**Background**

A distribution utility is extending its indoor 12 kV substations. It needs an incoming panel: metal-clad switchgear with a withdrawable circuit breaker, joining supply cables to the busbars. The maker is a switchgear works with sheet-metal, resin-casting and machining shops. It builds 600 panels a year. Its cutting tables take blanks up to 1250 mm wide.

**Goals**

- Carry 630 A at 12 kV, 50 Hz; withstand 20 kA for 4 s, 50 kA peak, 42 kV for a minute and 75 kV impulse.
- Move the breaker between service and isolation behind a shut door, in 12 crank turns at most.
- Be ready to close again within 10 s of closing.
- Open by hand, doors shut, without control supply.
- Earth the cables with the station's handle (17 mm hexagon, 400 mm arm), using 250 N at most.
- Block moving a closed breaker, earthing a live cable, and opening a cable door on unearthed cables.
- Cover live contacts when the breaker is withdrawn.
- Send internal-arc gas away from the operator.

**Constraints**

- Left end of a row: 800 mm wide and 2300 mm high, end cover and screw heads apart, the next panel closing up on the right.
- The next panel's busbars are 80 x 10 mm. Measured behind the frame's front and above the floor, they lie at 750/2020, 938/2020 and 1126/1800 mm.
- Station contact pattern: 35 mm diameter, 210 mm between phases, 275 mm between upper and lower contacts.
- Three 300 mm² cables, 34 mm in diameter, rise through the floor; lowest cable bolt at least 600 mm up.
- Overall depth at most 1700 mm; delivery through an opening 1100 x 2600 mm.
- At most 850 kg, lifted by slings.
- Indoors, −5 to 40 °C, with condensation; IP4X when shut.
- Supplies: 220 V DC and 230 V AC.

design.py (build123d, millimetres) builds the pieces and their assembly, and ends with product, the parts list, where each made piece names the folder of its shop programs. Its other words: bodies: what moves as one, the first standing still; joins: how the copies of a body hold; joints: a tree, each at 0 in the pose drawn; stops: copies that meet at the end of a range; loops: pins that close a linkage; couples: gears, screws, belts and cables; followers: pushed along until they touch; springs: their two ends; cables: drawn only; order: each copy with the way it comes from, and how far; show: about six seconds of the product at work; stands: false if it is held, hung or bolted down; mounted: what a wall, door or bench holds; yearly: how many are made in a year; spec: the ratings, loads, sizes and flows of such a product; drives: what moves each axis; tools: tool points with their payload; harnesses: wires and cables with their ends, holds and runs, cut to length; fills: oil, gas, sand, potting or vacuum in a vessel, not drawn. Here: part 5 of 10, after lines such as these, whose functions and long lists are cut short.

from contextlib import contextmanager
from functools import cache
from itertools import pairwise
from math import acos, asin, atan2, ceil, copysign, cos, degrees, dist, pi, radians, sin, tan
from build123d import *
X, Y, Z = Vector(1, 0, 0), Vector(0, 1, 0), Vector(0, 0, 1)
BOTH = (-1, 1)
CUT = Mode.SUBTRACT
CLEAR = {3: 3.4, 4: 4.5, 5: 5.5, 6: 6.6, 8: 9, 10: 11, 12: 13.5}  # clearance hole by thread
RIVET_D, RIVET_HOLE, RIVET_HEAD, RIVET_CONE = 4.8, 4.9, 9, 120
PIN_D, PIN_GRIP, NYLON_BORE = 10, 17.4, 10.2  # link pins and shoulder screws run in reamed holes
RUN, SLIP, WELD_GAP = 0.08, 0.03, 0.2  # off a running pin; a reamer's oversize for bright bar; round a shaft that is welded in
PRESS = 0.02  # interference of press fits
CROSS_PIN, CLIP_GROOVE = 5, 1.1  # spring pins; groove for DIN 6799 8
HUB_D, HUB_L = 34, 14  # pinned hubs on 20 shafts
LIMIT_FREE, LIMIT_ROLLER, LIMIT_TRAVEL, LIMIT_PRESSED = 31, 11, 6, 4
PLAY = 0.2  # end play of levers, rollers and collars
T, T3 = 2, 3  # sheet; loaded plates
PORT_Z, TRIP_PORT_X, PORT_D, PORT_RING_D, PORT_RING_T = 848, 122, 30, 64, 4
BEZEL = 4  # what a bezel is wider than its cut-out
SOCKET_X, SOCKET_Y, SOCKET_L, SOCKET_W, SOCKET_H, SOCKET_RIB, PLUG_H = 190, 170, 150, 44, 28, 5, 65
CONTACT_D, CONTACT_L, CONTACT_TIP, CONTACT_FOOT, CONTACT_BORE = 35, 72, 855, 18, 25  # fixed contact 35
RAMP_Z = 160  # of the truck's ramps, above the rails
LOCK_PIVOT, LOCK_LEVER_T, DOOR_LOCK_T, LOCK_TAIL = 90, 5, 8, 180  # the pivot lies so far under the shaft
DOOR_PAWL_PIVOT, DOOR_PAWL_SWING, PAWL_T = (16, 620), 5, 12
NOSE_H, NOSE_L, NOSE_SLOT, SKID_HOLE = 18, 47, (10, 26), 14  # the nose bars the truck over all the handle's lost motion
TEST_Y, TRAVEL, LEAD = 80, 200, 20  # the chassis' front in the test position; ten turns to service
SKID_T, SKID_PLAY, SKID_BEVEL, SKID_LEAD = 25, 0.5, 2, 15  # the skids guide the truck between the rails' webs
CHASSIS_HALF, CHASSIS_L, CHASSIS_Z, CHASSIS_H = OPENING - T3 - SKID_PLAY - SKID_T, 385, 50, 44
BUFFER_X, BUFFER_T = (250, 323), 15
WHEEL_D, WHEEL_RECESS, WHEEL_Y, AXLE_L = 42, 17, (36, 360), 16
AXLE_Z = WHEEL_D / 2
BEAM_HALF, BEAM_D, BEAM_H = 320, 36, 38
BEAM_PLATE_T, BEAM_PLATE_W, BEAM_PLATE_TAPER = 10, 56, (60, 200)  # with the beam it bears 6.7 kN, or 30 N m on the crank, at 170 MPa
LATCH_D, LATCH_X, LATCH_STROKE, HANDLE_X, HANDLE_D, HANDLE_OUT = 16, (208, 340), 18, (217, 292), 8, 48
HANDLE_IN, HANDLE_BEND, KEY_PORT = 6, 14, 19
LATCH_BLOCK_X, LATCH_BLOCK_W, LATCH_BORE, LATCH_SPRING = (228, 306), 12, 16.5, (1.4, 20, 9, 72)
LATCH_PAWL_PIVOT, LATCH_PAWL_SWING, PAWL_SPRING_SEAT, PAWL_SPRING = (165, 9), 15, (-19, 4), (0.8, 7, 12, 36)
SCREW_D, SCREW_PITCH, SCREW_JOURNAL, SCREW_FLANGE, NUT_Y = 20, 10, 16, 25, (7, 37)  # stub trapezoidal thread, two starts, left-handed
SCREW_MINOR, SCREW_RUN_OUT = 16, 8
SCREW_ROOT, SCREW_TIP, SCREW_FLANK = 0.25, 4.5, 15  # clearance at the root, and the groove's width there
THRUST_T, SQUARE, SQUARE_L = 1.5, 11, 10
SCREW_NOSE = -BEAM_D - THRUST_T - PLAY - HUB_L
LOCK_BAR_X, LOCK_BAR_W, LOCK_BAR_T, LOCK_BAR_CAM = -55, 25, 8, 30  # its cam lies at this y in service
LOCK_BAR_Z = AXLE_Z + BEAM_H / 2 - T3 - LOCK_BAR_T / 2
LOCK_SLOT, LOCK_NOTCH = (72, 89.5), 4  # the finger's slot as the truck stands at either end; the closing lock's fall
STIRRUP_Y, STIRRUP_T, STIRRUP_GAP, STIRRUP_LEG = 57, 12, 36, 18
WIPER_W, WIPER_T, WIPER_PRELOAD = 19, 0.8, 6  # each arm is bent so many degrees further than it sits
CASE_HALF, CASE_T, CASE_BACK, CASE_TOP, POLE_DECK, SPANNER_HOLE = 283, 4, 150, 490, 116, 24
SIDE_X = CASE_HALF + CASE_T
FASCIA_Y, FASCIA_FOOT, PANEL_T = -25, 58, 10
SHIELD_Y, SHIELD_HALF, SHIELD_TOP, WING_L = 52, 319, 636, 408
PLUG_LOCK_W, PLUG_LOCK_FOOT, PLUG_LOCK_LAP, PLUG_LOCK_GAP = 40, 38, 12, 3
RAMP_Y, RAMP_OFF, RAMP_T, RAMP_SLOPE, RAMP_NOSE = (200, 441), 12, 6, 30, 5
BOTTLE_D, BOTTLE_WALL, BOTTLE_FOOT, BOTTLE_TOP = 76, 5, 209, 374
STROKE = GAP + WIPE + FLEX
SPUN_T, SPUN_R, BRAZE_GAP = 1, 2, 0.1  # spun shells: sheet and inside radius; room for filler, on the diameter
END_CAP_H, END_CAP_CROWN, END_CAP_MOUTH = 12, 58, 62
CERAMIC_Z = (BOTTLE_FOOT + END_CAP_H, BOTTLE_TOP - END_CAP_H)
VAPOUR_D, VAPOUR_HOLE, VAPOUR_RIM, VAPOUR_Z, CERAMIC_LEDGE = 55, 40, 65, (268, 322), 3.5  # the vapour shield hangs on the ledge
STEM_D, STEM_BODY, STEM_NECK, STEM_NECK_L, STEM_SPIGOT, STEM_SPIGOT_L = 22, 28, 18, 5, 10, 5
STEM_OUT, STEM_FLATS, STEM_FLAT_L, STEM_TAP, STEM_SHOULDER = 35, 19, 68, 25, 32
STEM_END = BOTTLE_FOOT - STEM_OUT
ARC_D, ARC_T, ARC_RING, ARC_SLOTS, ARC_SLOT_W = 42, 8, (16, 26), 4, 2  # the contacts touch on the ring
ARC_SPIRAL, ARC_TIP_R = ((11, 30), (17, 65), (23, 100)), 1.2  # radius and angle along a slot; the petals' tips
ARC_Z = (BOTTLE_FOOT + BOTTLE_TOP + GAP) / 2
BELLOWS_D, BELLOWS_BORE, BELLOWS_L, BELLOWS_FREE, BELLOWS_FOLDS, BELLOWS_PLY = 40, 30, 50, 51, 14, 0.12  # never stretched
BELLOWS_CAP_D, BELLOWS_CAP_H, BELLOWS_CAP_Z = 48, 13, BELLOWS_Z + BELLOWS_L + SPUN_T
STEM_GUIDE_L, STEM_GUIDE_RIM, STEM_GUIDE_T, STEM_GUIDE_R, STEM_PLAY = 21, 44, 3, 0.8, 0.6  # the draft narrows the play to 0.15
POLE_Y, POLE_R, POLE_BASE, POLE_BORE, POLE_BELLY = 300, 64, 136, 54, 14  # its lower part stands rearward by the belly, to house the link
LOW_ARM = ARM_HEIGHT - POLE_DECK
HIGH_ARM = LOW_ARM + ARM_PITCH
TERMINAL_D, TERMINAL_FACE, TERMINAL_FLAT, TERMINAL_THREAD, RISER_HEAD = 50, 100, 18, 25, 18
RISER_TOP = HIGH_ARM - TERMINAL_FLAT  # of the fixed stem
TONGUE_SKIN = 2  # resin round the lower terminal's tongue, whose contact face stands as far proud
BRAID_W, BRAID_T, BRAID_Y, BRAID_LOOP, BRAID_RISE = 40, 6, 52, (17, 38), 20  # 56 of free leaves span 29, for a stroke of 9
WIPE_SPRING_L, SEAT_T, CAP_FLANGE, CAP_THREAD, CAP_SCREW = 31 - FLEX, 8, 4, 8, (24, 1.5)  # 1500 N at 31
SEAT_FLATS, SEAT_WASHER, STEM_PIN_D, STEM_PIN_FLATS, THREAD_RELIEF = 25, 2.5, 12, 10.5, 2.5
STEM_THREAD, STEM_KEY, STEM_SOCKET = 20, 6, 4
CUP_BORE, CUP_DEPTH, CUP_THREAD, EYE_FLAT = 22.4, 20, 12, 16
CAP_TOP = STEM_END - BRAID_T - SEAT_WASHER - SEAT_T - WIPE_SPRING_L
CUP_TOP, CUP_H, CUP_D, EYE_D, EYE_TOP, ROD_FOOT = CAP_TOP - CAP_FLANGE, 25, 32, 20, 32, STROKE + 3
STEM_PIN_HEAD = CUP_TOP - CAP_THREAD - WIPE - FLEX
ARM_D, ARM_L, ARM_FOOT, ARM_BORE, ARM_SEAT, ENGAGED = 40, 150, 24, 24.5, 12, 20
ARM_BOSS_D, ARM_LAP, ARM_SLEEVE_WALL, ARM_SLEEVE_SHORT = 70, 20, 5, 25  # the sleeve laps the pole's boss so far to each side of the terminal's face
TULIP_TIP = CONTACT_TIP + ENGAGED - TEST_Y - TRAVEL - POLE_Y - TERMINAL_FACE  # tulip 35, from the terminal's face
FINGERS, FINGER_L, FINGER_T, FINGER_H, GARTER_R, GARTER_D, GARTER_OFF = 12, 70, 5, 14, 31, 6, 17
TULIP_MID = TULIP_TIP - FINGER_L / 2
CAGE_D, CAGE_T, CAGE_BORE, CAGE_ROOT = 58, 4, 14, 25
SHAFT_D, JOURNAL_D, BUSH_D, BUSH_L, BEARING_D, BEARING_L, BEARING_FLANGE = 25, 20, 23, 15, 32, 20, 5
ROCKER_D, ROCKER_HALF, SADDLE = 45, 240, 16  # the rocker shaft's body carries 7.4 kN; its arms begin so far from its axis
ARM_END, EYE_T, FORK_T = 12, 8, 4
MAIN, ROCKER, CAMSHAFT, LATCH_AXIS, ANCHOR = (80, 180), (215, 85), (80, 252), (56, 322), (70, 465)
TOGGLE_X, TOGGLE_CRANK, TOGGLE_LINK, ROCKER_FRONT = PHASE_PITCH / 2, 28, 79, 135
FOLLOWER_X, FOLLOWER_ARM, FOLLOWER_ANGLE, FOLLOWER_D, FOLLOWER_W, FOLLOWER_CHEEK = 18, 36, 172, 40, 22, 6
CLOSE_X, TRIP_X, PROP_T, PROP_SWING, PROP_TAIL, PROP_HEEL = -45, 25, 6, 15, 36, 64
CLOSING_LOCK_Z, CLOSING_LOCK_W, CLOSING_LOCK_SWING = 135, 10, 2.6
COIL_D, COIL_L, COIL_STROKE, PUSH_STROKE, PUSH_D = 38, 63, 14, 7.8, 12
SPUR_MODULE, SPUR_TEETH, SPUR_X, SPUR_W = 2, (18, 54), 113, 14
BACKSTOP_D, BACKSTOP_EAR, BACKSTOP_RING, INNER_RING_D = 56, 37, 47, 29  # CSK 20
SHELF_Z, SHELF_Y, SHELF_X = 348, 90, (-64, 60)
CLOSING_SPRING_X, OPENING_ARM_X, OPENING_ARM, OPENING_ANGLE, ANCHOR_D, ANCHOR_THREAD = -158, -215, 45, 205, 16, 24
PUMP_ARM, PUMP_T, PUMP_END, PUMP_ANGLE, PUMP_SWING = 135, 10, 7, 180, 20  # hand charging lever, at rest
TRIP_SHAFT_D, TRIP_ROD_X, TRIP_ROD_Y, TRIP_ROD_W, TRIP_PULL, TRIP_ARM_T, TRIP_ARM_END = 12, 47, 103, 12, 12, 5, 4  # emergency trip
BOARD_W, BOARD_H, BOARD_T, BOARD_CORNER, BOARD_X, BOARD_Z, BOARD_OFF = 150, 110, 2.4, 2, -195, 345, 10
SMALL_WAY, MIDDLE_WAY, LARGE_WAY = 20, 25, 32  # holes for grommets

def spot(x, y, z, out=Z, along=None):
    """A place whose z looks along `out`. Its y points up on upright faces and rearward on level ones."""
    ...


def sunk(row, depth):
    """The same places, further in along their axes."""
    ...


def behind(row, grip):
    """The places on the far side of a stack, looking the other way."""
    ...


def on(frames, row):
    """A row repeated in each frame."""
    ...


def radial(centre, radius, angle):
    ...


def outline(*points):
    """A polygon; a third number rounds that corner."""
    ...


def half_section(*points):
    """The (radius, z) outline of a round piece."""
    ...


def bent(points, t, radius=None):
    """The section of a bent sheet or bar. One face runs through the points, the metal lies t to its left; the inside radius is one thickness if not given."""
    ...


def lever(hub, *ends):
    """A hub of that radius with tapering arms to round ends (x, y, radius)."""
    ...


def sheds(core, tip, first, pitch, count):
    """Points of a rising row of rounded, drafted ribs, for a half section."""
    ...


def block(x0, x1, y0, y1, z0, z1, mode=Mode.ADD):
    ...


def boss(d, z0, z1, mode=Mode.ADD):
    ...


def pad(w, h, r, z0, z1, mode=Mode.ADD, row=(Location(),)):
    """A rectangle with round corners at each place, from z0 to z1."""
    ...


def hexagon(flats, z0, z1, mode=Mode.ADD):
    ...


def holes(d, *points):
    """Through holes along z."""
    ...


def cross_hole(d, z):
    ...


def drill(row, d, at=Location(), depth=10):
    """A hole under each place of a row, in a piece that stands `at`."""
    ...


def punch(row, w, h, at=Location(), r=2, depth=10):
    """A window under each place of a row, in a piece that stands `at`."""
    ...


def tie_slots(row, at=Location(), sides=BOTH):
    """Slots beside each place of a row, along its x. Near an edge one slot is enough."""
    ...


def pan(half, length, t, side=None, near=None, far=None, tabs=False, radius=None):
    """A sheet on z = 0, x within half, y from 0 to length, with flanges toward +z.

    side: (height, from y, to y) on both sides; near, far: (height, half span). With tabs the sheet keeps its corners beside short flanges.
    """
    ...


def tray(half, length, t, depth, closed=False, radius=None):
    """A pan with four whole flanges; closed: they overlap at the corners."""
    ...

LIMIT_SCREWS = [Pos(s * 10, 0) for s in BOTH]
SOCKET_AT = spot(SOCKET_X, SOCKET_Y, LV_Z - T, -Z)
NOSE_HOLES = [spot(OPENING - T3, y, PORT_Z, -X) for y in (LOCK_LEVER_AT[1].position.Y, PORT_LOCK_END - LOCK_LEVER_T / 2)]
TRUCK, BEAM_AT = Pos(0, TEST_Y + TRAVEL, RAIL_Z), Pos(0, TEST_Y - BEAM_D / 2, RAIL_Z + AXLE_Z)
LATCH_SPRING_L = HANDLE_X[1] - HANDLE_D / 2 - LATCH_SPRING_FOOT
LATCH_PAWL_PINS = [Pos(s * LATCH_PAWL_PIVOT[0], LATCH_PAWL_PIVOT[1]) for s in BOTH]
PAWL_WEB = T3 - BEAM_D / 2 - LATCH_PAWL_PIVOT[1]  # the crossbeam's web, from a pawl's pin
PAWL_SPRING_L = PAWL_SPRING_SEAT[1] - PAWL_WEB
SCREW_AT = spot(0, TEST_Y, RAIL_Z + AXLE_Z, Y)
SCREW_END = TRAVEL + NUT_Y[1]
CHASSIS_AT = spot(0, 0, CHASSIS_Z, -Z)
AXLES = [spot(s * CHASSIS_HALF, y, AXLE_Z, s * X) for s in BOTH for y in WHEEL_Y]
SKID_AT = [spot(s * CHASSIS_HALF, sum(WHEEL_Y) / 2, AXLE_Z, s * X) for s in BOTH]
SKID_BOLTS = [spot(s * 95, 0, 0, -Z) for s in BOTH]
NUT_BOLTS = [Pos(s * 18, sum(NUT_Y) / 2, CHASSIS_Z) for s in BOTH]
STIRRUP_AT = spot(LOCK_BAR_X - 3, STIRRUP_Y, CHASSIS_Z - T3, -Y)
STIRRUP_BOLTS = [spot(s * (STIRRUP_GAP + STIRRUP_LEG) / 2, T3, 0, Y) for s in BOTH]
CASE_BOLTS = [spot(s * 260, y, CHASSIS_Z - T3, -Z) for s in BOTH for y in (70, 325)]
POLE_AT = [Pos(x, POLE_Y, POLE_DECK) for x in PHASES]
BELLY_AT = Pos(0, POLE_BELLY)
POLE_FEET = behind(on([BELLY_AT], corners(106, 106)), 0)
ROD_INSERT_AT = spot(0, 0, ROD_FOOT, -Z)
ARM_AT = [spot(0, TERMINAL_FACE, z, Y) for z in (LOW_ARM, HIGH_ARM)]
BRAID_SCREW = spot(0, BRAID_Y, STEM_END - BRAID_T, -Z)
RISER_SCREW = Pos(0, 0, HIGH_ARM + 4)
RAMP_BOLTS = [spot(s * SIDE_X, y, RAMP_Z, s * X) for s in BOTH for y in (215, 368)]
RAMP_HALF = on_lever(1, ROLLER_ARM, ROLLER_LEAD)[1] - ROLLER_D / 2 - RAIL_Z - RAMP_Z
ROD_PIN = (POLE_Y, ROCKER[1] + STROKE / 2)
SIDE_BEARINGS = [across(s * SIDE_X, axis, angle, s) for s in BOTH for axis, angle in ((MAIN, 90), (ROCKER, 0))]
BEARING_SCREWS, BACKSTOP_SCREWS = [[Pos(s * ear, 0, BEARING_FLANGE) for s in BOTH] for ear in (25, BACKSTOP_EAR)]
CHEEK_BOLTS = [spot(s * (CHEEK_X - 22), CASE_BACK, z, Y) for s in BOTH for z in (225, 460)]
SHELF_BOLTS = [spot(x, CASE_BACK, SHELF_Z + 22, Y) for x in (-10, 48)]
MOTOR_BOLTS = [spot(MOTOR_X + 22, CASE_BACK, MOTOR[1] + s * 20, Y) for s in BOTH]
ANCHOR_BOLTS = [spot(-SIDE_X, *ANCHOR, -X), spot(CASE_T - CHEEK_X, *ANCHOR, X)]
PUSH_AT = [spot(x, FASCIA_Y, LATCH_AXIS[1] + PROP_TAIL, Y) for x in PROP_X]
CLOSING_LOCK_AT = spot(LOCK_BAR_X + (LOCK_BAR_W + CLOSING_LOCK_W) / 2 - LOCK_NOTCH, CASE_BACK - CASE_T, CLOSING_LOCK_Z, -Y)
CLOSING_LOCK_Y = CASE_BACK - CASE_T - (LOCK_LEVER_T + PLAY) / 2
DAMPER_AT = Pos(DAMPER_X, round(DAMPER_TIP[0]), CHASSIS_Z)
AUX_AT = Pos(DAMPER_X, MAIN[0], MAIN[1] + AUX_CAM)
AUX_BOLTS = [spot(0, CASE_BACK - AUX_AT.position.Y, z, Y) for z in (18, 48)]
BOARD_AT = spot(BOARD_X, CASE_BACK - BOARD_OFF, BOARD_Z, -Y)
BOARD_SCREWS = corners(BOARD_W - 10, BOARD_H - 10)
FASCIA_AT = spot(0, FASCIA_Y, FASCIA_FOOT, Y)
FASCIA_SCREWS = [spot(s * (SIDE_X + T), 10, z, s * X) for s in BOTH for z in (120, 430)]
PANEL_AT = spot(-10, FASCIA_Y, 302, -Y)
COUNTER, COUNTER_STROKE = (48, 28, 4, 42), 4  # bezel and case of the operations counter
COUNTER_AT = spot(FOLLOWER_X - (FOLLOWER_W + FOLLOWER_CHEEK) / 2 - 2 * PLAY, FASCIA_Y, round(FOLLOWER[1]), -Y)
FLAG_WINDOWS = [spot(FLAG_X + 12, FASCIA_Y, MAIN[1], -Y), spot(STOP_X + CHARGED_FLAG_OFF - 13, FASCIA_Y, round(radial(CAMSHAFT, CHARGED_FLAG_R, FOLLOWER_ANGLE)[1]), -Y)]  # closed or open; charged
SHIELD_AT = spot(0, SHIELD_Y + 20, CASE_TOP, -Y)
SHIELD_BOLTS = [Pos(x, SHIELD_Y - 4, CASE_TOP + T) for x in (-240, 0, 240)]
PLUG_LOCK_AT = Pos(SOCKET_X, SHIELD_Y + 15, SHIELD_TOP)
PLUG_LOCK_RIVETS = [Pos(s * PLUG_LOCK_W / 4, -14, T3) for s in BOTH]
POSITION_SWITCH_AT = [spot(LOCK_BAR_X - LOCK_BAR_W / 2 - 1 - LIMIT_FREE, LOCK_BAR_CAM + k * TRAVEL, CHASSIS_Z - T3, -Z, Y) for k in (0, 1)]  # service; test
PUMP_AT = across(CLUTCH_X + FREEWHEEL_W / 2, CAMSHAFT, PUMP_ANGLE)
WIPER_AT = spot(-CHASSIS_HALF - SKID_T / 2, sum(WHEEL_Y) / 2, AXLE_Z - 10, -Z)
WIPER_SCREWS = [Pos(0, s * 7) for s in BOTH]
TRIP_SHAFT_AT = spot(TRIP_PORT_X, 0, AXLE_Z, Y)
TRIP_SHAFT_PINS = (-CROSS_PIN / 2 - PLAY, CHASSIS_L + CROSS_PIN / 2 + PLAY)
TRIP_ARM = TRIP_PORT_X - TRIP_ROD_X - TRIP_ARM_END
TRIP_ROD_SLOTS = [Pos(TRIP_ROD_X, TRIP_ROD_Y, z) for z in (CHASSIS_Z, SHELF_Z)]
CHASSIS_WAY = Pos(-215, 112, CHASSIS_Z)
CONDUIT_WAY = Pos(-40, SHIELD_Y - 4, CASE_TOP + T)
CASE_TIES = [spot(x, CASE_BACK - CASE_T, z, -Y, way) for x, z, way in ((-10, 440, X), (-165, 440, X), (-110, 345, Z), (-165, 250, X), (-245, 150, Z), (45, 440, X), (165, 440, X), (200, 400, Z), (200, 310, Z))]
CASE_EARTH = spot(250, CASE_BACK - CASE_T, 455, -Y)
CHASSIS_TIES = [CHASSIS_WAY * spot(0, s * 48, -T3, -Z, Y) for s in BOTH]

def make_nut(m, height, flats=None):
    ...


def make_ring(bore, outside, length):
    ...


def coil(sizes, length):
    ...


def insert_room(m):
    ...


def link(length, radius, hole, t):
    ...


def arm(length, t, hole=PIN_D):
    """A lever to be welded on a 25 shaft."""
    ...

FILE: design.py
# ---- Pieces: truck chassis and racking gear


def make_chassis():
    with BuildPart() as p:
        tray(CHASSIS_HALF, CHASSIS_L, T3, CHASSIS_H, True)
        drill(AXLES, 8.2, CHASSIS_AT)
        drill(sunk(on(SKID_AT, SKID_BOLTS), -T3) + NUT_BOLTS + on([STIRRUP_AT], STIRRUP_BOLTS) + [DAMPER_AT], CLEAR[8], CHASSIS_AT)
        drill(CASE_BOLTS, CLEAR[12], CHASSIS_AT)
        punch([spot(x, 0, AXLE_Z - 10, -Y) for x in (0, LOCK_BAR_X)], 32, 57, CHASSIS_AT, 4)
        drill([TRIP_SHAFT_AT * Pos(0, 0, CHASSIS_L)], TRIP_SHAFT_D + 0.3, CHASSIS_AT, CHASSIS_L)
        punch(TRIP_ROD_SLOTS, TRIP_ROD_W + 0.4, T3 + 0.4, CHASSIS_AT, 0.3)
        drill(on(POSITION_SWITCH_AT, LIMIT_SCREWS), 4, CHASSIS_AT)
        drill([CHASSIS_WAY], SMALL_WAY, CHASSIS_AT)
        tie_slots(CHASSIS_TIES, CHASSIS_AT)
        punch([Pos(LOCK_BAR_X, MAIN[0], CHASSIS_Z)], EYE_T + 4, 44, CHASSIS_AT)
        punch([Pos(CLOSING_LOCK_AT.position.X + LOCK_NOTCH / 2, CLOSING_LOCK_Y, CHASSIS_Z)], CLOSING_LOCK_W + LOCK_NOTCH, LOCK_LEVER_T + 2, CHASSIS_AT, 0.5)
    return p.part


def make_wheel():
    r = WHEEL_D / 2
    with BuildPart() as p:
        revolve(half_section((0, PLAY), (12, PLAY), (12, 7), (r, 7, 1), (r, AXLE_L + 7.5, 2), (0, AXLE_L + 7.5)))
        holes(NYLON_BORE)
        boss(WHEEL_RECESS, AXLE_L - PLAY, 2 * AXLE_L, CUT)
    return p.part


def make_skid():
    """Fills the rail between the wheels, and so bars the earthing switch's two noses."""
    half = (WHEEL_Y[1] - WHEEL_Y[0] - WHEEL_D) / 2 - 2
    end = [(half, 0), (half, SKID_T - SKID_BEVEL), (half - SKID_BEVEL / tan(radians(SKID_LEAD)), SKID_T)]
    with BuildPart() as p:
        extrude(Plane.XZ * outline(*end, *[(-x, z) for x, z in end[::-1]]), 10, both=True)
        drill(SKID_BOLTS, 8, depth=SKID_T)
        drill(on([WIPER_AT], WIPER_SCREWS), 5, SKID_AT[0], 20)
        drill(behind(NOSE_HOLES[1:], 0), SKID_HOLE, Pos(0, -TRAVEL) * TRUCK * SKID_AT[1], 30)  # faces the port lock in the test position
    return p.part


def make_buffer():
    """Meets the earthing switch's bolt, and bears on the end of the chassis' side."""
    with BuildPart() as p:
        block(*BUFFER_X, 0, BUFFER_T, -10, 10)
    return p.part


def make_earth_wiper():
    """A leaf under the left skid whose two arms, 30 mm2 in all, earth the truck through the rail."""
    drop = WIPER_AT.position.Z - WIPER_T
    half = [(21, 0), (57, drop), (69, drop), (79, drop - 4)]
    with BuildPart() as p:
        extrude(Plane.YZ * bent([*[(-y, z) for y, z in half[::-1]], *half], WIPER_T, 5), WIPER_W / 2, both=True)
        holes(CLEAR[5], *WIPER_SCREWS)
    return p.part


def make_crossbeam():
    with BuildPart() as p:
        extrude(Plane.YZ * bent([(BEAM_D / 2, BEAM_H / 2), (-BEAM_D / 2, BEAM_H / 2), (-BEAM_D / 2, -BEAM_H / 2), (BEAM_D / 2, -BEAM_H / 2)], T3), BEAM_HALF, both=True)
        drill([spot(0, -BEAM_D / 2, 0, -Y)], SCREW_JOURNAL + 0.5)
        drill([spot(TRIP_PORT_X, -BEAM_D / 2, 0, -Y)], KEY_PORT)  # for the emergency key
        holes(CROSS_PIN, *LATCH_PAWL_PINS)
        with BuildSketch(Plane.XZ), Locations(*[(s * (x - LATCH_STROKE / 2), 0) for s in BOTH for x in HANDLE_X]):
            SlotCenterToCenter(LATCH_STROKE - 0.3, HANDLE_D + 0.3)
        extrude(amount=BEAM_D, mode=CUT)
    return p.part


def make_crossbeam_plate():
    """Welded on the crossbeam against the screw's thrust. Its ends strike the rails' upper flanges, so that only the screw takes the truck beyond test."""
    (middle, run), back = BEAM_PLATE_TAPER, BEAM_D / 2
    half = [(BEAM_HALF, back), (BEAM_HALF, -back, 4), (run, -back, 20), (middle, back - BEAM_PLATE_W, 20)]
    with BuildPart() as p:
        extrude(outline(*half[::-1], *[(-q[0], *q[1:]) for q in half]), BEAM_PLATE_T)
        holes(CROSS_PIN + 1, *LATCH_PAWL_PINS)  # the pawls' pins are driven in through these
    return p.part


def beam_block(width):
    block(-width / 2, width / 2, T3 - BEAM_D / 2, BEAM_D / 2 - T3, -12.5, 12.5)


def make_latch_block():
    with BuildPart() as p:
        beam_block(LATCH_BLOCK_W)
        drill([spot(10, 0, 0, X)], LATCH_BORE, depth=20)
    return p.part


def make_screw_block():
    with BuildPart() as p:
        beam_block(50)
        cross_hole(SCREW_JOURNAL, 0)
    return p.part


def make_latch_bolt():
    with BuildPart() as p:
        boss(LATCH_D, *LATCH_X)
        chamfer(p.edges().sort_by(Axis.Z)[-1], 2)
        drill([spot(LATCH_D / 2, 0, x, X) for x in HANDLE_X], HANDLE_D, depth=LATCH_D)
    return p.part

def make_latch_handle():
    with BuildPart() as p:
        with BuildLine(Plane.XZ):
            FilletPolyline((-HANDLE_IN, HANDLE_X[0]), (HANDLE_OUT, HANDLE_X[0]), (HANDLE_OUT, HANDLE_X[1]), (-HANDLE_IN, HANDLE_X[1]), radius=HANDLE_BEND)
        with BuildSketch(Plane(spot(-HANDLE_IN, 0, HANDLE_X[0], X))):
            Circle(HANDLE_D / 2)
        sweep()
    return p.part


def make_latch_spring():
    return coil(LATCH_SPRING, LATCH_SPRING_L)


def latch_pawl_blank():
    reach, x = LATCH_X[0] - LATCH_PAWL_PIVOT[0] - 0.5, PAWL_SPRING_SEAT[0]
    nose = [(22, -6.5), *[(*radial((0, 0), reach, angle), 1) for angle in (-14, -3)], (0, 7, 5)]
    tail = [(-6, 7, 4), (x + 1, 14, 4), (x - 6, 14, 4), (x - 6, 0, 1), (-12, 0, 1), (-8, -7, 3)]
    heel = [(0, -7, 2), (2, PAWL_WEB, 1), (14, PAWL_WEB, 1), (14, -6.5, 2)]
    with BuildPart() as p:
        extrude(outline(*nose, *tail, *heel), PAWL_T / 2, both=True)
    return p.part


def make_latch_pawl():
    """Its nose stands behind the latch bolt. Only in the test position does the chassis press its tail, and free the handle."""
    blank, (x, floor) = latch_pawl_blank(), PAWL_SPRING_SEAT
    with BuildPart() as p:
        add(blank)
        for s in BOTH:  # the heel is chamfered to clear the crossbeam's bend
            extrude(Plane.YZ * outline((PAWL_WEB, s * PAWL_T / 2), (PAWL_WEB + T3, s * PAWL_T / 2), (PAWL_WEB, s * (PAWL_T / 2 - T3))), LATCH_X[0], both=True, mode=CUT)
        holes(CROSS_PIN + PLAY)
        drill([spot(x, 0, 0, -Y)], PAWL_SPRING[1] + 1, depth=floor)
    return p.part


def make_pawl_spring():
    return coil(PAWL_SPRING, PAWL_SPRING_L)


def thread_grooves(side, z0, z1):
    """The grooves of the racking thread, turn by turn: in the screw (-1), or half a pitch further on in the nut (1)."""
    mean, depth = (SCREW_D + SCREW_MINOR) / 4, (SCREW_D - SCREW_MINOR) / 4 + SCREW_ROOT
    floor, mouth, half = mean + side * depth, mean - side * depth, SCREW_TIP / 2 + 2 * depth * tan(radians(SCREW_FLANK))
    with BuildPart() as turn:
        with BuildLine():
            path = Helix(LEAD, LEAD, mean, lefthand=True)
        sweep(half_section((floor, -SCREW_TIP / 2), (floor, SCREW_TIP / 2), (mouth, half), (mouth, -half)), path, is_frenet=True)
    starts = LEAD // SCREW_PITCH
    return [Pos(0, 0, z + (side + 1) * SCREW_PITCH / 4) * Rot(0, 0, 360 * k / starts) * turn.part for z in range(z0, z1, LEAD) for k in range(starts)]


def racking_screw_bar():
    with BuildPart() as p:
        boss(SCREW_JOURNAL - RUN, SCREW_NOSE - SQUARE_L, 0)
        boss(SCREW_FLANGE, THRUST_T - T3, 2)
        boss(SCREW_MINOR - 1, 0, SCREW_END)  # relief of the thread
        boss(SCREW_D, SCREW_RUN_OUT + SCREW_TIP, SCREW_END)
    return p.part


def make_racking_screw():
    bar, grooves = racking_screw_bar(), thread_grooves(-1, SCREW_RUN_OUT, SCREW_END + SCREW_PITCH)
    with BuildPart() as p:
        add(bar)
        with PolarLocations(0, 4):  # a square for the crank
            block(SQUARE / 2, SQUARE, -SQUARE, SQUARE, SCREW_NOSE - SQUARE_L, SCREW_NOSE, CUT)
        boss(8, SCREW_END - 20, SCREW_END, CUT)
        cross_hole(CROSS_PIN, SCREW_NOSE + HUB_L / 2)
        add(grooves, mode=CUT)
    return p.part


def collar(bore, outside):
    boss(outside, -HUB_L, 0)
    holes(bore)
    cross_hole(CROSS_PIN, -HUB_L / 2)


def make_screw_collar():
    with BuildPart() as p:
        collar(SCREW_JOURNAL, SCREW_FLANGE)
    return p.part


def make_racking_nut():
    grooves = thread_grooves(1, TRAVEL + SCREW_RUN_OUT - SCREW_PITCH, SCREW_END)
    with BuildPart() as p:
        block(-27, 27, *NUT_Y, 2, CHASSIS_Z - T3)
        cross_hole(SCREW_MINOR, AXLE_Z)
        drill(NUT_BOLTS, 8, depth=26)
        add([TRUCK.inverse() * SCREW_AT * groove for groove in grooves], mode=CUT)
    return p.part


def make_lock_bar():
    """Only in test and in service does the closing lock find a notch, and the rocker's finger a slot; there the cam on its edge works a position switch."""
    cam, half, root = BEAM_D / 2 + TRAVEL + LOCK_BAR_CAM, LOCK_BAR_W / 2, 2 * T3 - BEAM_D / 2
    stations, crest, floor = (BEAM_D / 2, BEAM_D / 2 + TRAVEL), -half - 1 - LIMIT_PRESSED, half - LOCK_NOTCH - 1
    notches = [(x, y + CLOSING_LOCK_Y + along, 1) for y in stations for x, along in ((half, -9), (floor, -1.5), (floor, 1.5), (half, 9))]
    end = stations[1] + CLOSING_LOCK_Y + 18
    with BuildPart() as p:
        extrude(outline((half, root), *notches, (half, end, 3), (-half, end, 3), (-half, cam + 14), (crest, cam + 4, 4), (crest, cam - 4, 4), (-half, cam - 14), (-half, root)), LOCK_BAR_T / 2, both=True)
        punch([Pos(0, y + sum(LOCK_SLOT) / 2, LOCK_BAR_T / 2) for y in stations], EYE_T + 2, LOCK_SLOT[1] - LOCK_SLOT[0], r=1)
    return p.part


def make_closing_lock():
    """Its foot rides on the lock bar's edge. Between test and service its head stands under the closing latch, which neither button nor coil can then move; its weight swings it clear in the notches."""
    half, foot, top = CLOSING_LOCK_W / 2, LOCK_BAR_Z - LOCK_BAR_T - CLOSING_LOCK_Z, LATCH_AXIS[1] - 7 - CLOSING_LOCK_Z
    head = CLOSE_X + PROP_T / 2 + 1 - CLOSING_LOCK_AT.position.X
    weight = [(10, -8, 4), (110, -8, 4), (110, 22, 4), (70, 22, 4), (60, 8, 4), (14, 8, 4)]
    with BuildPart() as p:
        extrude(outline((-half, foot, 2), (half, foot, 2), (half, -70), *weight, (head + CLOSING_LOCK_W, top, 0.5), (head, top, 0.5), (head, top - 40), (-11, 0, 20), (-half, -30)), LOCK_LEVER_T)
        holes(8.2)
    return p.part


def stirrup_plate():
    half, floor = STIRRUP_GAP / 2, LOCK_BAR_Z - LOCK_BAR_T / 2 - 0.5 - STIRRUP_AT.position.Z
    side = [(half, floor, 1), (half, 0), (half + STIRRUP_LEG, 0), (half + STIRRUP_LEG, floor - STIRRUP_T, 4)]
    with BuildPart() as p:
        extrude(outline(*side, *[(-q[0], *q[1:]) for q in side[::-1]]), STIRRUP_T / 2, both=True)
    return p.part


def make_lock_stirrup():
    """Bears the lock bar where the finger comes down on it."""
    plate = stirrup_plate()
    with BuildPart() as p:
        add(plate)
        drill(STIRRUP_BOLTS, 8, depth=40)
    return p.part


def make_trip_shaft():
    """The emergency key, put through the door's second port, turns it by its front pin."""
    with BuildPart() as p:
        boss(TRIP_SHAFT_D, TRIP_SHAFT_PINS[0] - 16, TRIP_SHAFT_PINS[1] + 8)
        for z in TRIP_SHAFT_PINS:
            cross_hole(CROSS_PIN, z)
    return p.part


def make_trip_arm():
    with BuildPart() as p:
        extrude(lever(12, (TRIP_ARM - 8, 0, 3)), TRIP_ARM_T / 2, both=True)
        block(TRIP_ARM - 9, TRIP_ARM, -3, 3, -TRIP_ARM_T / 2, TRIP_ARM_T / 2)
        with Locations((TRIP_ARM, 0)):
            boss(2 * TRIP_ARM_END, -TRIP_ARM_T / 2, TRIP_ARM_T / 2)
        holes(TRIP_SHAFT_D + WELD_GAP)
    return p.part


def make_trip_rod():
    """The trip arm pulls it down by its notch, and its nose takes the trip latch's heel along."""
    half, heel, tip = TRIP_ROD_W / 2, LATCH_AXIS[1] + 6, TRIP_X - PROP_T / 2 - TRIP_ROD_X
    foot, top, notch = AXLE_Z - 12, SHELF_Z + TRIP_PULL + 4, TRIP_ARM_END + 0.1
    side = [(half, AXLE_Z - notch), (-0.5, AXLE_Z - notch, 1), (-0.5, AXLE_Z + notch, 1), (half, AXLE_Z + notch)]
    nose = [(-half, heel + 8, 2), (tip, heel + 8, 2), (tip, heel), (-half, heel, 2)]
    with BuildPart() as p:
        extrude(outline((-half, foot, 3), (half, foot, 3), *side, (half, top, 3), (-half, top, 3), *nose), T3 / 2, both=True)
    return p.part


# ---- Pieces: breaker housing


def make_breaker_housing():
    with BuildPart() as p:
        extrude(Plane.YZ * bent([(0, CASE_TOP), (CASE_BACK, CASE_TOP), (CASE_BACK, POLE_DECK), (CHASSIS_L, POLE_DECK), (CHASSIS_L, FASCIA_FOOT)], -CASE_T), CASE_HALF, both=True)
        drill(POLE_AT, EYE_D + 0.4)
        drill(sunk(on(POLE_AT, POLE_FEET), -CASE_T), CLEAR[10])
        drill(CHEEK_BOLTS + MOTOR_BOLTS, CLEAR[8])
        drill(SHELF_BOLTS + on([AUX_AT], AUX_BOLTS), CLEAR[6])
        drill([*SHIELD_BOLTS, CASE_EARTH, CLOSING_LOCK_AT], 6)
        drill([CONDUIT_WAY], SMALL_WAY)
        tie_slots(CASE_TIES)
        drill(behind(on([BOARD_AT], BOARD_SCREWS), BOARD_OFF), 4.2)
    return p.part


def breaker_side(s):
    shoulder = RAMP_Z + 40
    with BuildPart() as p:
        extrude(Plane.XZ * bent([(s * (SIDE_X - 44), CHASSIS_Z), (s * SIDE_X, CHASSIS_Z), (s * SIDE_X, CASE_TOP)], s * CASE_T), -CHASSIS_L)
        extrude(Plane.YZ * outline((CASE_BACK, CASE_TOP), (CASE_BACK, shoulder + 80), (CASE_BACK + 40, shoulder, 10), (CHASSIS_L, shoulder), (CHASSIS_L, CASE_TOP)), s * SIDE_X, mode=CUT)
        drill(SIDE_BEARINGS, BEARING_D + 0.1)
        drill(on(SIDE_BEARINGS, BEARING_SCREWS) + FASCIA_SCREWS, 6)
        drill(RAMP_BOLTS, 8)
        drill(CASE_BOLTS, CLEAR[12])
        drill(ANCHOR_BOLTS, CLEAR[8])
        drill(sunk(on(POLE_AT, POLE_FEET), CHASSIS_Z - POLE_DECK), SPANNER_HOLE)
        drill([spot(s * SIDE_X, 120, 452, s * X)], 32)  # for a lifting hook
    return p.part


def make_breaker_side_left():
    return breaker_side(-1)


def make_breaker_side_right():
    return breaker_side(1)


def make_shield_wing():
    with BuildPart() as p:
        extrude(bent([(0, 0), (SHIELD_HALF - SIDE_X, 0), (SHIELD_HALF - SIDE_X, -28)], -T), WING_L / 2, both=True)
    return p.part


def make_shield():
    length = SHIELD_TOP - CASE_TOP
    with BuildPart() as p:
        pan(SHIELD_HALF, length, T, (45, 2 * T, length - 2 * T), (40, CASE_HALF), (45, SHIELD_HALF - 2 * T))
        drill(SHIELD_BOLTS, CLEAR[6], SHIELD_AT)
        drill([CONDUIT_WAY], SMALL_WAY, SHIELD_AT)
        drill(on([PLUG_LOCK_AT], PLUG_LOCK_RIVETS), RIVET_HOLE, SHIELD_AT)
    return p.part


def make_plug_lock():
    """Once the truck has left the test position, it lies under the control plug, which then can't be pulled."""
    socket = ((TRUCK * PLUG_LOCK_AT).inverse() * SOCKET_AT).position
    tip, rise = socket.Y + SOCKET_W / 2 - PLUG_LOCK_LAP, socket.Z - SOCKET_H - PLUG_H - PLUG_LOCK_GAP - T3
    with BuildPart() as p:
        extrude(Plane.YZ * bent([(tip, rise), (-PLUG_LOCK_FOOT, rise), (-PLUG_LOCK_FOOT, 0), (0, 0)], T3), PLUG_LOCK_W / 2, both=True)
        fillet(p.edges().filter_by(Axis.Z).group_by(Axis.Y)[0], 5)
        holes(RIVET_HOLE, *PLUG_LOCK_RIVETS)
    return p.part


def make_fascia():
    length = CASE_TOP + T - FASCIA_FOOT
    edge = lambda angle, y, side: CAMSHAFT[1] - (CAMSHAFT[0] - y) * tan(radians(angle)) - side * PUMP_END / cos(radians(angle))
    low, high = edge(PUMP_ANGLE, FASCIA_Y, -1), edge(PUMP_ANGLE - PUMP_SWING, FASCIA_Y + T, 1)  # the ends of its slot stop the charging lever
    with BuildPart() as p:
        pan(SIDE_X + T, length, T, (45, 0, length - 2 * T), far=(45, SIDE_X - T))
        drill(FASCIA_SCREWS, CLEAR[6], FASCIA_AT)
        drill(behind(PUSH_AT, 0), PUSH_D + 0.3, FASCIA_AT)
        punch(FLAG_WINDOWS, 26, 22, FASCIA_AT)
        punch([COUNTER_AT], COUNTER[0] - BEZEL, COUNTER[1] - BEZEL, FASCIA_AT, 0.5)
        punch([spot(PUMP_AT.position.X, FASCIA_Y, (low + high) / 2, -Y)], PUMP_T + 1, high - low, FASCIA_AT, 0.4)
    return p.part


def make_operating_panel():
    with BuildPart() as p:
        pad(140, 156, 6, 0, PANEL_T)
        drill(behind(PUSH_AT, PANEL_T), PUSH_D + 0.3, PANEL_AT)
        punch(sunk(FLAG_WINDOWS[1:], -PANEL_T), 26, 22, PANEL_AT)
    return p.part


def make_rating_plate():
    with BuildPart() as p:
        pad(58, 120, 2, 0, 1)
    return p.part


def make_flag_window():
    with BuildPart() as p:
        pad(40, 36, 3, -1, 0)
    return p.part


def make_push_button():
    stem, neck = LATCH_AXIS[0] - 6 - FASCIA_Y, -PANEL_T - PUSH_STROKE
    with BuildPart() as p:
        boss(26, neck - 5, neck)
        fillet(p.edges().sort_by(Axis.Z)[0], 1.5)
        boss(PUSH_D, neck, stem)
        revolve(half_section((4, T), (7, T), (7, T + CLIP_GROOVE), (4, T + CLIP_GROOVE)), mode=CUT)  # groove for DIN 6799 8
    return p.part


def make_ramp():
    heel = RAMP_Y[1] - (RAMP_HALF - RAMP_NOSE) / tan(radians(RAMP_SLOPE))
    half = [(RAMP_Y[0], RAMP_HALF, 4), (heel, RAMP_HALF, 12), (RAMP_Y[1], RAMP_NOSE, 3)]
    with BuildPart() as p:
        extrude(outline(*half, *[(x, -y, r) for x, y, r in half[::-1]]), RAMP_T / 2, both=True)
        holes(CLEAR[8], *[(at.position.Y, 0) for at in RAMP_BOLTS[:2]])
    return p.part


# ---- Pieces: vacuum interrupter

END_CAP = [((STEM_BODY + BRAZE_GAP) / 2, 0), (END_CAP_CROWN / 2, 0), (END_CAP_MOUTH / 2, END_CAP_H - SPUN_T), (BOTTLE_D / 2, END_CAP_H - SPUN_T)]


def spun(*points):
    """A round shell whose outside runs through the points (radius, z)."""
    with BuildPart() as p:
        revolve(Plane.XZ * bent(points, SPUN_T, SPUN_R))
    return p.part


def make_ceramic_envelope(stock=0):
    outside, inside, seat = BOTTLE_D / 2, BOTTLE_D / 2 - BOTTLE_WALL, VAPOUR_Z[1]
    foot, top, ledge = CERAMIC_Z[0] - stock, CERAMIC_Z[1] + stock, inside - CERAMIC_LEDGE
    with BuildPart() as p:
        revolve(half_section((inside, foot), (outside, foot), (outside, top), (inside, top), (inside, seat, 0.5), (ledge, seat), (ledge, seat - CERAMIC_LEDGE), (inside, seat - 3 * CERAMIC_LEDGE)))
        chamfer([edge for end in (0, -1) for edge in p.edges().group_by(Axis.Z)[end]], 0.5 + stock)
    return p.part


def make_end_cap():
    return spun(*END_CAP)


def make_vapour_shield():
    """Floats between the contacts' potentials, and keeps their vapour off the ceramic."""
    depth = VAPOUR_Z[1] - VAPOUR_Z[0]
    return spun((VAPOUR_HOLE / 2, 0), (VAPOUR_D / 2, 0), (VAPOUR_D / 2, depth), (VAPOUR_RIM / 2, depth))


def make_bellows():
    return make_ring(BELLOWS_BORE, BELLOWS_D, BELLOWS_L)


def make_bellows_cap():
    """Closes the bellows on the moving stem; its skirt keeps hot drops off the folds."""
    return spun(((STEM_D + BRAZE_GAP) / 2, 0), (BELLOWS_CAP_D / 2, 0), (BELLOWS_CAP_D / 2, BELLOWS_CAP_H))


def stem_tip(s, body):
    """The (radius, z) points of a stem's end behind the moving (-1) or the fixed (1) contact."""
    steps = ((0, -STEM_SPIGOT_L), (STEM_SPIGOT - BRAZE_GAP, -STEM_SPIGOT_L), (STEM_SPIGOT - BRAZE_GAP, 0), (STEM_NECK, 0), (STEM_NECK, STEM_NECK_L), (body, STEM_NECK_L + (body - STEM_NECK) / 2))
    return [(d / 2, ARC_Z + s * (ARC_T + back)) for d, back in steps]


def make_fixed_stem():
    with BuildPart() as p:
        revolve(half_section(*stem_tip(1, STEM_BODY), (STEM_BODY / 2, BOTTLE_TOP), (ARM_D / 2, BOTTLE_TOP), (ARM_D / 2, RISER_TOP), (0, RISER_TOP)))
        boss(10, RISER_TOP - STEM_TAP, RISER_TOP, CUT)
    return p.part


def make_moving_stem():
    """Two flats run in the guide, so that no spanner twists the bellows."""
    with BuildPart() as p:
        revolve(half_section(*stem_tip(-1, STEM_SHOULDER), (STEM_SHOULDER / 2, BELLOWS_CAP_Z), (STEM_D / 2, BELLOWS_CAP_Z), (STEM_D / 2, STEM_END), (0, STEM_END)))
        for s in BOTH:
            block(s * STEM_FLATS / 2, s * STEM_D, -STEM_D, STEM_D, STEM_END, STEM_END + STEM_FLAT_L, CUT)
        boss(10, STEM_END, STEM_END + STEM_TAP, CUT)
    return p.part


def arc_contact(hand, stock=0):
    """Its face lies on z = 0. Spiral slots turn the current, whose field drives the arc round the rim."""
    r, (inner, outer) = ARC_D / 2, ARC_RING
    with BuildPart() as p:
        revolve(half_section((0, -ARC_T - stock), (r, -ARC_T - stock, 2), (r, -1, 2), (outer / 2, 0), (inner / 2, 0), (inner / 2 - 1, -1), (0, -1)))
        holes(STEM_SPIGOT)
        with BuildSketch():
            with BuildLine(mode=Mode.PRIVATE):
                spiral = ThreePointArc(*[radial((0, 0), radius, hand * angle) for radius, angle in ARC_SPIRAL])
            Circle(r + 0.1)
            with PolarLocations(0, ARC_SLOTS):
                SlotArc(spiral, ARC_SLOT_W, mode=CUT)
            fillet(vertices().filter_by(lambda corner: Vector(corner).length > r), ARC_TIP_R)
        extrude(amount=2 * ARC_T, both=True, mode=Mode.INTERSECT)
    return p.part


def make_moving_arc_contact():
    return arc_contact(1)


def make_fixed_arc_contact():
    return arc_contact(-1)


def make_stem_guide():
    with BuildPart() as p:
        boss(STEM_GUIDE_RIM, -STEM_GUIDE_T, 0)
        Torus(STEM_BODY / 2 + STEM_GUIDE_R, STEM_GUIDE_R, mode=CUT)  # a sunk root radius lets the flange seat
        with BuildSketch():
            Circle(STEM_BODY / 2)
        extrude(amount=STEM_GUIDE_L, taper=1)
        with BuildSketch(Plane.XY.offset(-STEM_GUIDE_T)):
            Circle((STEM_D + STEM_PLAY) / 2)
            Rectangle(STEM_FLATS + STEM_PLAY, STEM_BODY, mode=Mode.INTERSECT)
        extrude(amount=STEM_GUIDE_L + STEM_GUIDE_T, taper=0.55, mode=CUT)
    return p.part


@cache
def sealed_bottle():
    """The interrupter's outside, as the resin meets it."""
    _, (crown, _), (mouth, brim), (r, _) = END_CAP
    low = [(crown, BOTTLE_FOOT, SPUN_R + SPUN_T), (mouth, BOTTLE_FOOT + brim, SPUN_R), (r, BOTTLE_FOOT + brim)]
    high = [(radius, BOTTLE_TOP + BOTTLE_FOOT - z, *corner) for radius, z, *corner in low[::-1]]
    with BuildPart() as p:
        revolve(half_section((0, BOTTLE_FOOT), *low, *high, (ARM_D / 2, BOTTLE_TOP), (ARM_D / 2, RISER_TOP), (0, RISER_TOP)))
    return p.part


# ---- Pieces: poles


def terminal_bar(length):
    with BuildPart() as p:
        revolve(half_section((0, -length), (TERMINAL_D / 2, -length, 4), (TERMINAL_D / 2, 0), (0, 0)))
    return p.part


@cache
def terminal_blank(length, flat, shank):
    """Round bar behind a face on z = 0; beyond its shank it is cut away below `flat`."""
    with BuildPart() as p:
        add(terminal_bar(length))
        block(-TERMINAL_D, TERMINAL_D, -TERMINAL_D, flat, -length, -shank, CUT)
    return p.part


UPPER_TERMINAL = (TERMINAL_FACE + 24, -TERMINAL_FLAT, TERMINAL_FACE - 22)
LOWER_TERMINAL = (TERMINAL_FACE - BRAID_Y + 10, STEM_END - LOW_ARM, TERMINAL_FACE - POLE_BORE - POLE_BELLY - 2)


def make_upper_terminal():
    with BuildPart() as p:
        add(terminal_blank(*UPPER_TERMINAL))
        boss(12, -TERMINAL_THREAD, 0, CUT)
        drill([RISER_SCREW], CLEAR[10], ARM_AT[1], TERMINAL_D)
        drill(behind([RISER_SCREW], 0), RISER_HEAD, ARM_AT[1], TERMINAL_D)
    return p.part


def make_lower_terminal():
    with BuildPart() as p:
        add(terminal_blank(*LOWER_TERMINAL))
        boss(12, -TERMINAL_THREAD, 0, CUT)
        drill([BRAID_SCREW], 8, ARM_AT[0], 30)
    return p.part


def make_pole_shell():
    waist, foot, crown, belly = BOTTLE_D / 2 + 10, BOTTLE_FOOT, HIGH_ARM + 40, Axis(BELLY_AT.position, Z)
    half, tongue = TERMINAL_D / 2 + TONGUE_SKIN, TERMINAL_FACE - LOWER_TERMINAL[0] - TONGUE_SKIN
    with BuildPart() as p:
        revolve(BELLY_AT * half_section((0, 0), (POLE_R, 0), *sheds(POLE_R, POLE_R + 6, 45, 16, 5), (POLE_R, foot + 4, 8), (waist - POLE_BELLY - 2, foot + 32), (0, foot + 32)), belly)
        revolve(half_section((0, foot), (waist, foot), *sheds(waist, waist + 9, 260, 20, 6), (waist, BOTTLE_TOP + 6, 6), (waist - 6, BOTTLE_TOP + 18), (waist - 7, crown, 22), (0, crown)))
        pad(POLE_BASE, POLE_BASE, 14, 0, 30, row=[BELLY_AT])
        with Locations(*ARM_AT):
            boss(ARM_BOSS_D, -TERMINAL_FACE, ARM_LAP)
            boss(TERMINAL_D + 4, -1, ARM_LAP, CUT)
        revolve(BELLY_AT * half_section((0, 0), (POLE_BORE + 1, 0), (POLE_BORE - 1, foot, 5), (0, foot)), belly, mode=CUT)
        rib = outline((-half, tongue, 3), (half, tongue, 3), (half, POLE_BORE + POLE_BELLY), (-half, POLE_BORE + POLE_BELLY))
        extrude(Pos(0, 0, STEM_END + TONGUE_SKIN) * rib, foot - STEM_END - TONGUE_SKIN, taper=-1)  # backs the lower terminal's tongue up to the roof, so that the core draws
        add(sealed_bottle(), mode=CUT)
        add([ARM_AT[0] * terminal_blank(*LOWER_TERMINAL), ARM_AT[1] * terminal_blank(*UPPER_TERMINAL)], mode=CUT)
        add([at * insert_room(10) for at in POLE_FEET], mode=CUT)
    return p.part


def make_flexible_link():
    near, far = BRAID_LOOP
    with BuildPart() as p:
        extrude(Plane.YZ * bent([(-14, 0), (near, 0), (near, BRAID_RISE), (far, BRAID_RISE), (far, 0), (BRAID_Y + 9, 0)], -BRAID_T, 4), BRAID_W / 2, both=True)
        holes(10.5)
        holes(8.5, (0, BRAID_Y))
    return p.part


def stem_pin_bar():
    shoulder, head = CAP_TOP + WIPE_SPRING_L, STEM_PIN_HEAD
    with BuildPart() as p:
        boss(10, shoulder + THREAD_RELIEF, STEM_END + STEM_THREAD)
        boss(8, shoulder, shoulder + THREAD_RELIEF)
        boss(STEM_PIN_D - 0.05, head, shoulder)
        boss(18, head - 5, head)
        hexagon(STEM_KEY, head - 5, head - 5 + STEM_SOCKET, CUT)
    return p.part


def make_stem_pin():
    """Screws into the moving stem, and clamps the link by the seat on its thread. Its head stands off the rod's cap by the wipe; its flats hold the cap while the rod is screwed on."""
    bar = stem_pin_bar()
    with BuildPart() as p:
        add(bar)
        for s in BOTH:
            block(s * (STEM_PIN_FLATS - RUN) / 2, s * STEM_PIN_D, -STEM_PIN_D, STEM_PIN_D, STEM_PIN_HEAD, STEM_END, CUT)
    return p.part


def make_spring_seat():
    return make_nut(10, SEAT_T, SEAT_FLATS)


def make_rod_cap():
    with BuildPart() as p:
        hexagon(30, CUP_TOP, CAP_TOP)
        boss(CAP_SCREW[0] - 2.3, CUP_TOP - CAP_THREAD, CUP_TOP)  # relief of the thread
        boss(CAP_SCREW[0], CUP_TOP - CAP_THREAD, CUP_TOP - 2)
        block(-STEM_PIN_FLATS / 2, STEM_PIN_FLATS / 2, -STEM_PIN_D / 2, STEM_PIN_D / 2, 0, CAP_TOP, CUT)
    return p.part


def cup_section():
    r, foot = CUP_D / 2, CUP_TOP - CUP_H
    return half_section((0, foot), (r, foot, 3), (r, foot + 6), (r - 1.5, foot + 8), (r, foot + 10), (r, CUP_TOP), (0, CUP_TOP))


def eye_section():
    r = EYE_D / 2
    return half_section((0, ROD_PIN[1] - POLE_DECK - 12), (r, ROD_PIN[1] - POLE_DECK - 12, 2), (r, STROKE), (4, STROKE), (4, STROKE + THREAD_RELIEF), (5, STROKE + THREAD_RELIEF), (5, EYE_TOP), (0, EYE_TOP))


def make_rod_cup():
    with BuildPart() as p:
        revolve(cup_section())
        boss(CUP_BORE, CUP_TOP - CUP_DEPTH, CUP_TOP, CUT)
        boss(CAP_SCREW[0], CUP_TOP - CUP_THREAD, CUP_TOP, CUT)
    return p.part


def make_rod_eye():
    """Screwed into the push rod. With its pin drawn, each half turn from under the deck sets the wipe by 0.75."""
    pin = ROD_PIN[1] - POLE_DECK
    with BuildPart() as p:
        revolve(eye_section())
        for s in BOTH:
            block(s * EYE_T / 2, s * EYE_D, -EYE_D, EYE_D, pin - EYE_FLAT, pin + EYE_FLAT, CUT)
        drill([spot(EYE_T / 2, 0, pin, X)], PIN_D)
    return p.part


def make_push_rod():
    with BuildPart() as p:
        revolve(half_section((0, ROD_FOOT), (16, ROD_FOOT, 2), *sheds(16, 30, 28, 15, 5), (CUP_D / 2 + 6, CUP_TOP - CUP_H), (CUP_D / 2 + 6, CUP_TOP, 2), (0, CUP_TOP)))
        revolve(cup_section(), mode=CUT)
        add(ROD_INSERT_AT * insert_room(10), mode=CUT)
    return p.part


def make_contact_arm():
    r, groove = CONTACT_D / 2, TULIP_MID - FINGER_L / 2 + 10
    with BuildPart() as p:
        revolve(half_section((CLEAR[12] / 2, 0), (ARM_D / 2, 0), (ARM_D / 2, groove - 16, 1), (r, groove - 16), (r, groove - 6), (r - 1, groove - 4), (r - 1, groove + 4), (r, groove + 6), (r, ARM_L, 2), (CONTACT_BORE / 2, ARM_L), (CONTACT_BORE / 2, ARM_L - ARM_SEAT), (ARM_BORE / 2, ARM_L - ARM_SEAT - 1), (ARM_BORE / 2, ARM_FOOT), (CLEAR[12] / 2, ARM_FOOT)))
    return p.part


def make_arm_sleeve():
    """Shrouds terminal, arm and tulip: round either of its ends, live metal lies over 125 from the open shutters."""
    end, seat, wall = TULIP_TIP - ARM_SLEEVE_SHORT, (ARM_BOSS_D + PLAY) / 2, ARM_SLEEVE_WALL
    with BuildPart() as p:
        revolve(half_section((seat, -ARM_LAP), (seat + wall + 1, -ARM_LAP, 2), (seat + wall + 1, end, 2), (seat + 1.5, end, 2), (seat, ARM_LAP)))
    return p.part


def make_tulip_finger():
    """x lies along the arm, y is the radius. One heel sits in the arm's groove, the other wipes the fixed contact."""
    r, end = CONTACT_D / 2, FINGER_L / 2
    with BuildPart() as p:
        extrude(outline((-end, r + 4, 1), (7 - end, r - 1, 2), (13 - end, r - 1, 2), (19 - end, r + 3), (end - 23, r + 3), (end - 17, r, 4), (end - 6, r, 4), (end, r + 3.5, 2), (end, r + FINGER_H, 5), (-end, r + FINGER_H, 5)), FINGER_T / 2, both=True)
        pad(CAGE_T + 2 * PLAY, 2 * (CAGE_ROOT + PLAY), PLAY, -FINGER_T, FINGER_T, CUT)  # straddles the cage
        holes(GARTER_D + 0.3, *[(s * GARTER_OFF, GARTER_R) for s in BOTH])
    return p.part


def make_tulip_cage():
    with BuildPart() as p:
        boss(CONTACT_BORE + 2 * PRESS, ARM_L - 10, TULIP_MID)
        boss(CONTACT_BORE + 5, ARM_L, TULIP_MID)
        with BuildSketch(Plane.XY.offset(TULIP_MID)):
            Circle(CAGE_D / 2)
            with PolarLocations(CAGE_D / 2, FINGERS):
                SlotCenterToCenter(CAGE_D - 2 * CAGE_ROOT, FINGER_T + PLAY, mode=CUT)
        extrude(amount=CAGE_T / 2, both=True)
        boss(CAGE_BORE, 0, TULIP_TIP, CUT)
    return p.part


def make_garter_spring():
    with BuildPart() as p:
        Torus(GARTER_R, GARTER_D / 2)
    return p.part


# ---- Pieces: spring mechanism


def make_breaker_shaft():
    shoulder = SIDE_X - BEARING_L - PLAY
    with BuildPart() as p:
        boss(JOURNAL_D - 0.04, 0.5 - CASE_HALF, CASE_HALF - 0.5)
        chamfer(p.edges().filter_by(GeomType.CIRCLE), 1)
        boss(SHAFT_D, -shoulder, shoulder)
    return p.part


def make_rocker_shaft():
    core = make_breaker_shaft()
    with BuildPart() as p:
        add(core)
        boss(ROCKER_D, -ROCKER_HALF, ROCKER_HALF)
    return p.part


def flange(outside, length, bore, screws):
    with BuildPart() as p:
        extrude(lever(outside / 2 + 5, *[(at.position.X, 0, 7) for at in screws]), BEARING_FLANGE)
        boss(outside, -length, 0)
        holes(bore)
        drill(screws, CLEAR[6])
    return p.part


def make_bearing_flange():
    return flange(BEARING_D, BEARING_L, BUSH_D, BEARING_SCREWS)

def make_backstop_flange():
    """Its one-way bearing keeps the half-charged spring from turning the camshaft back."""
    return flange(BACKSTOP_D, SPUR_W - BEARING_FLANGE, BACKSTOP_RING - PRESS, BACKSTOP_SCREWS)


def make_toggle_crank():
    return arm(TOGGLE_CRANK, EYE_T)


def make_toggle_link():
    return link(TOGGLE_LINK, 11, PIN_D, FORK_T)


def make_follower_arm():
    return arm(FOLLOWER_ARM, FOLLOWER_CHEEK)


def make_spring_arm():
    return arm(OPENING_ARM, EYE_T, 8)
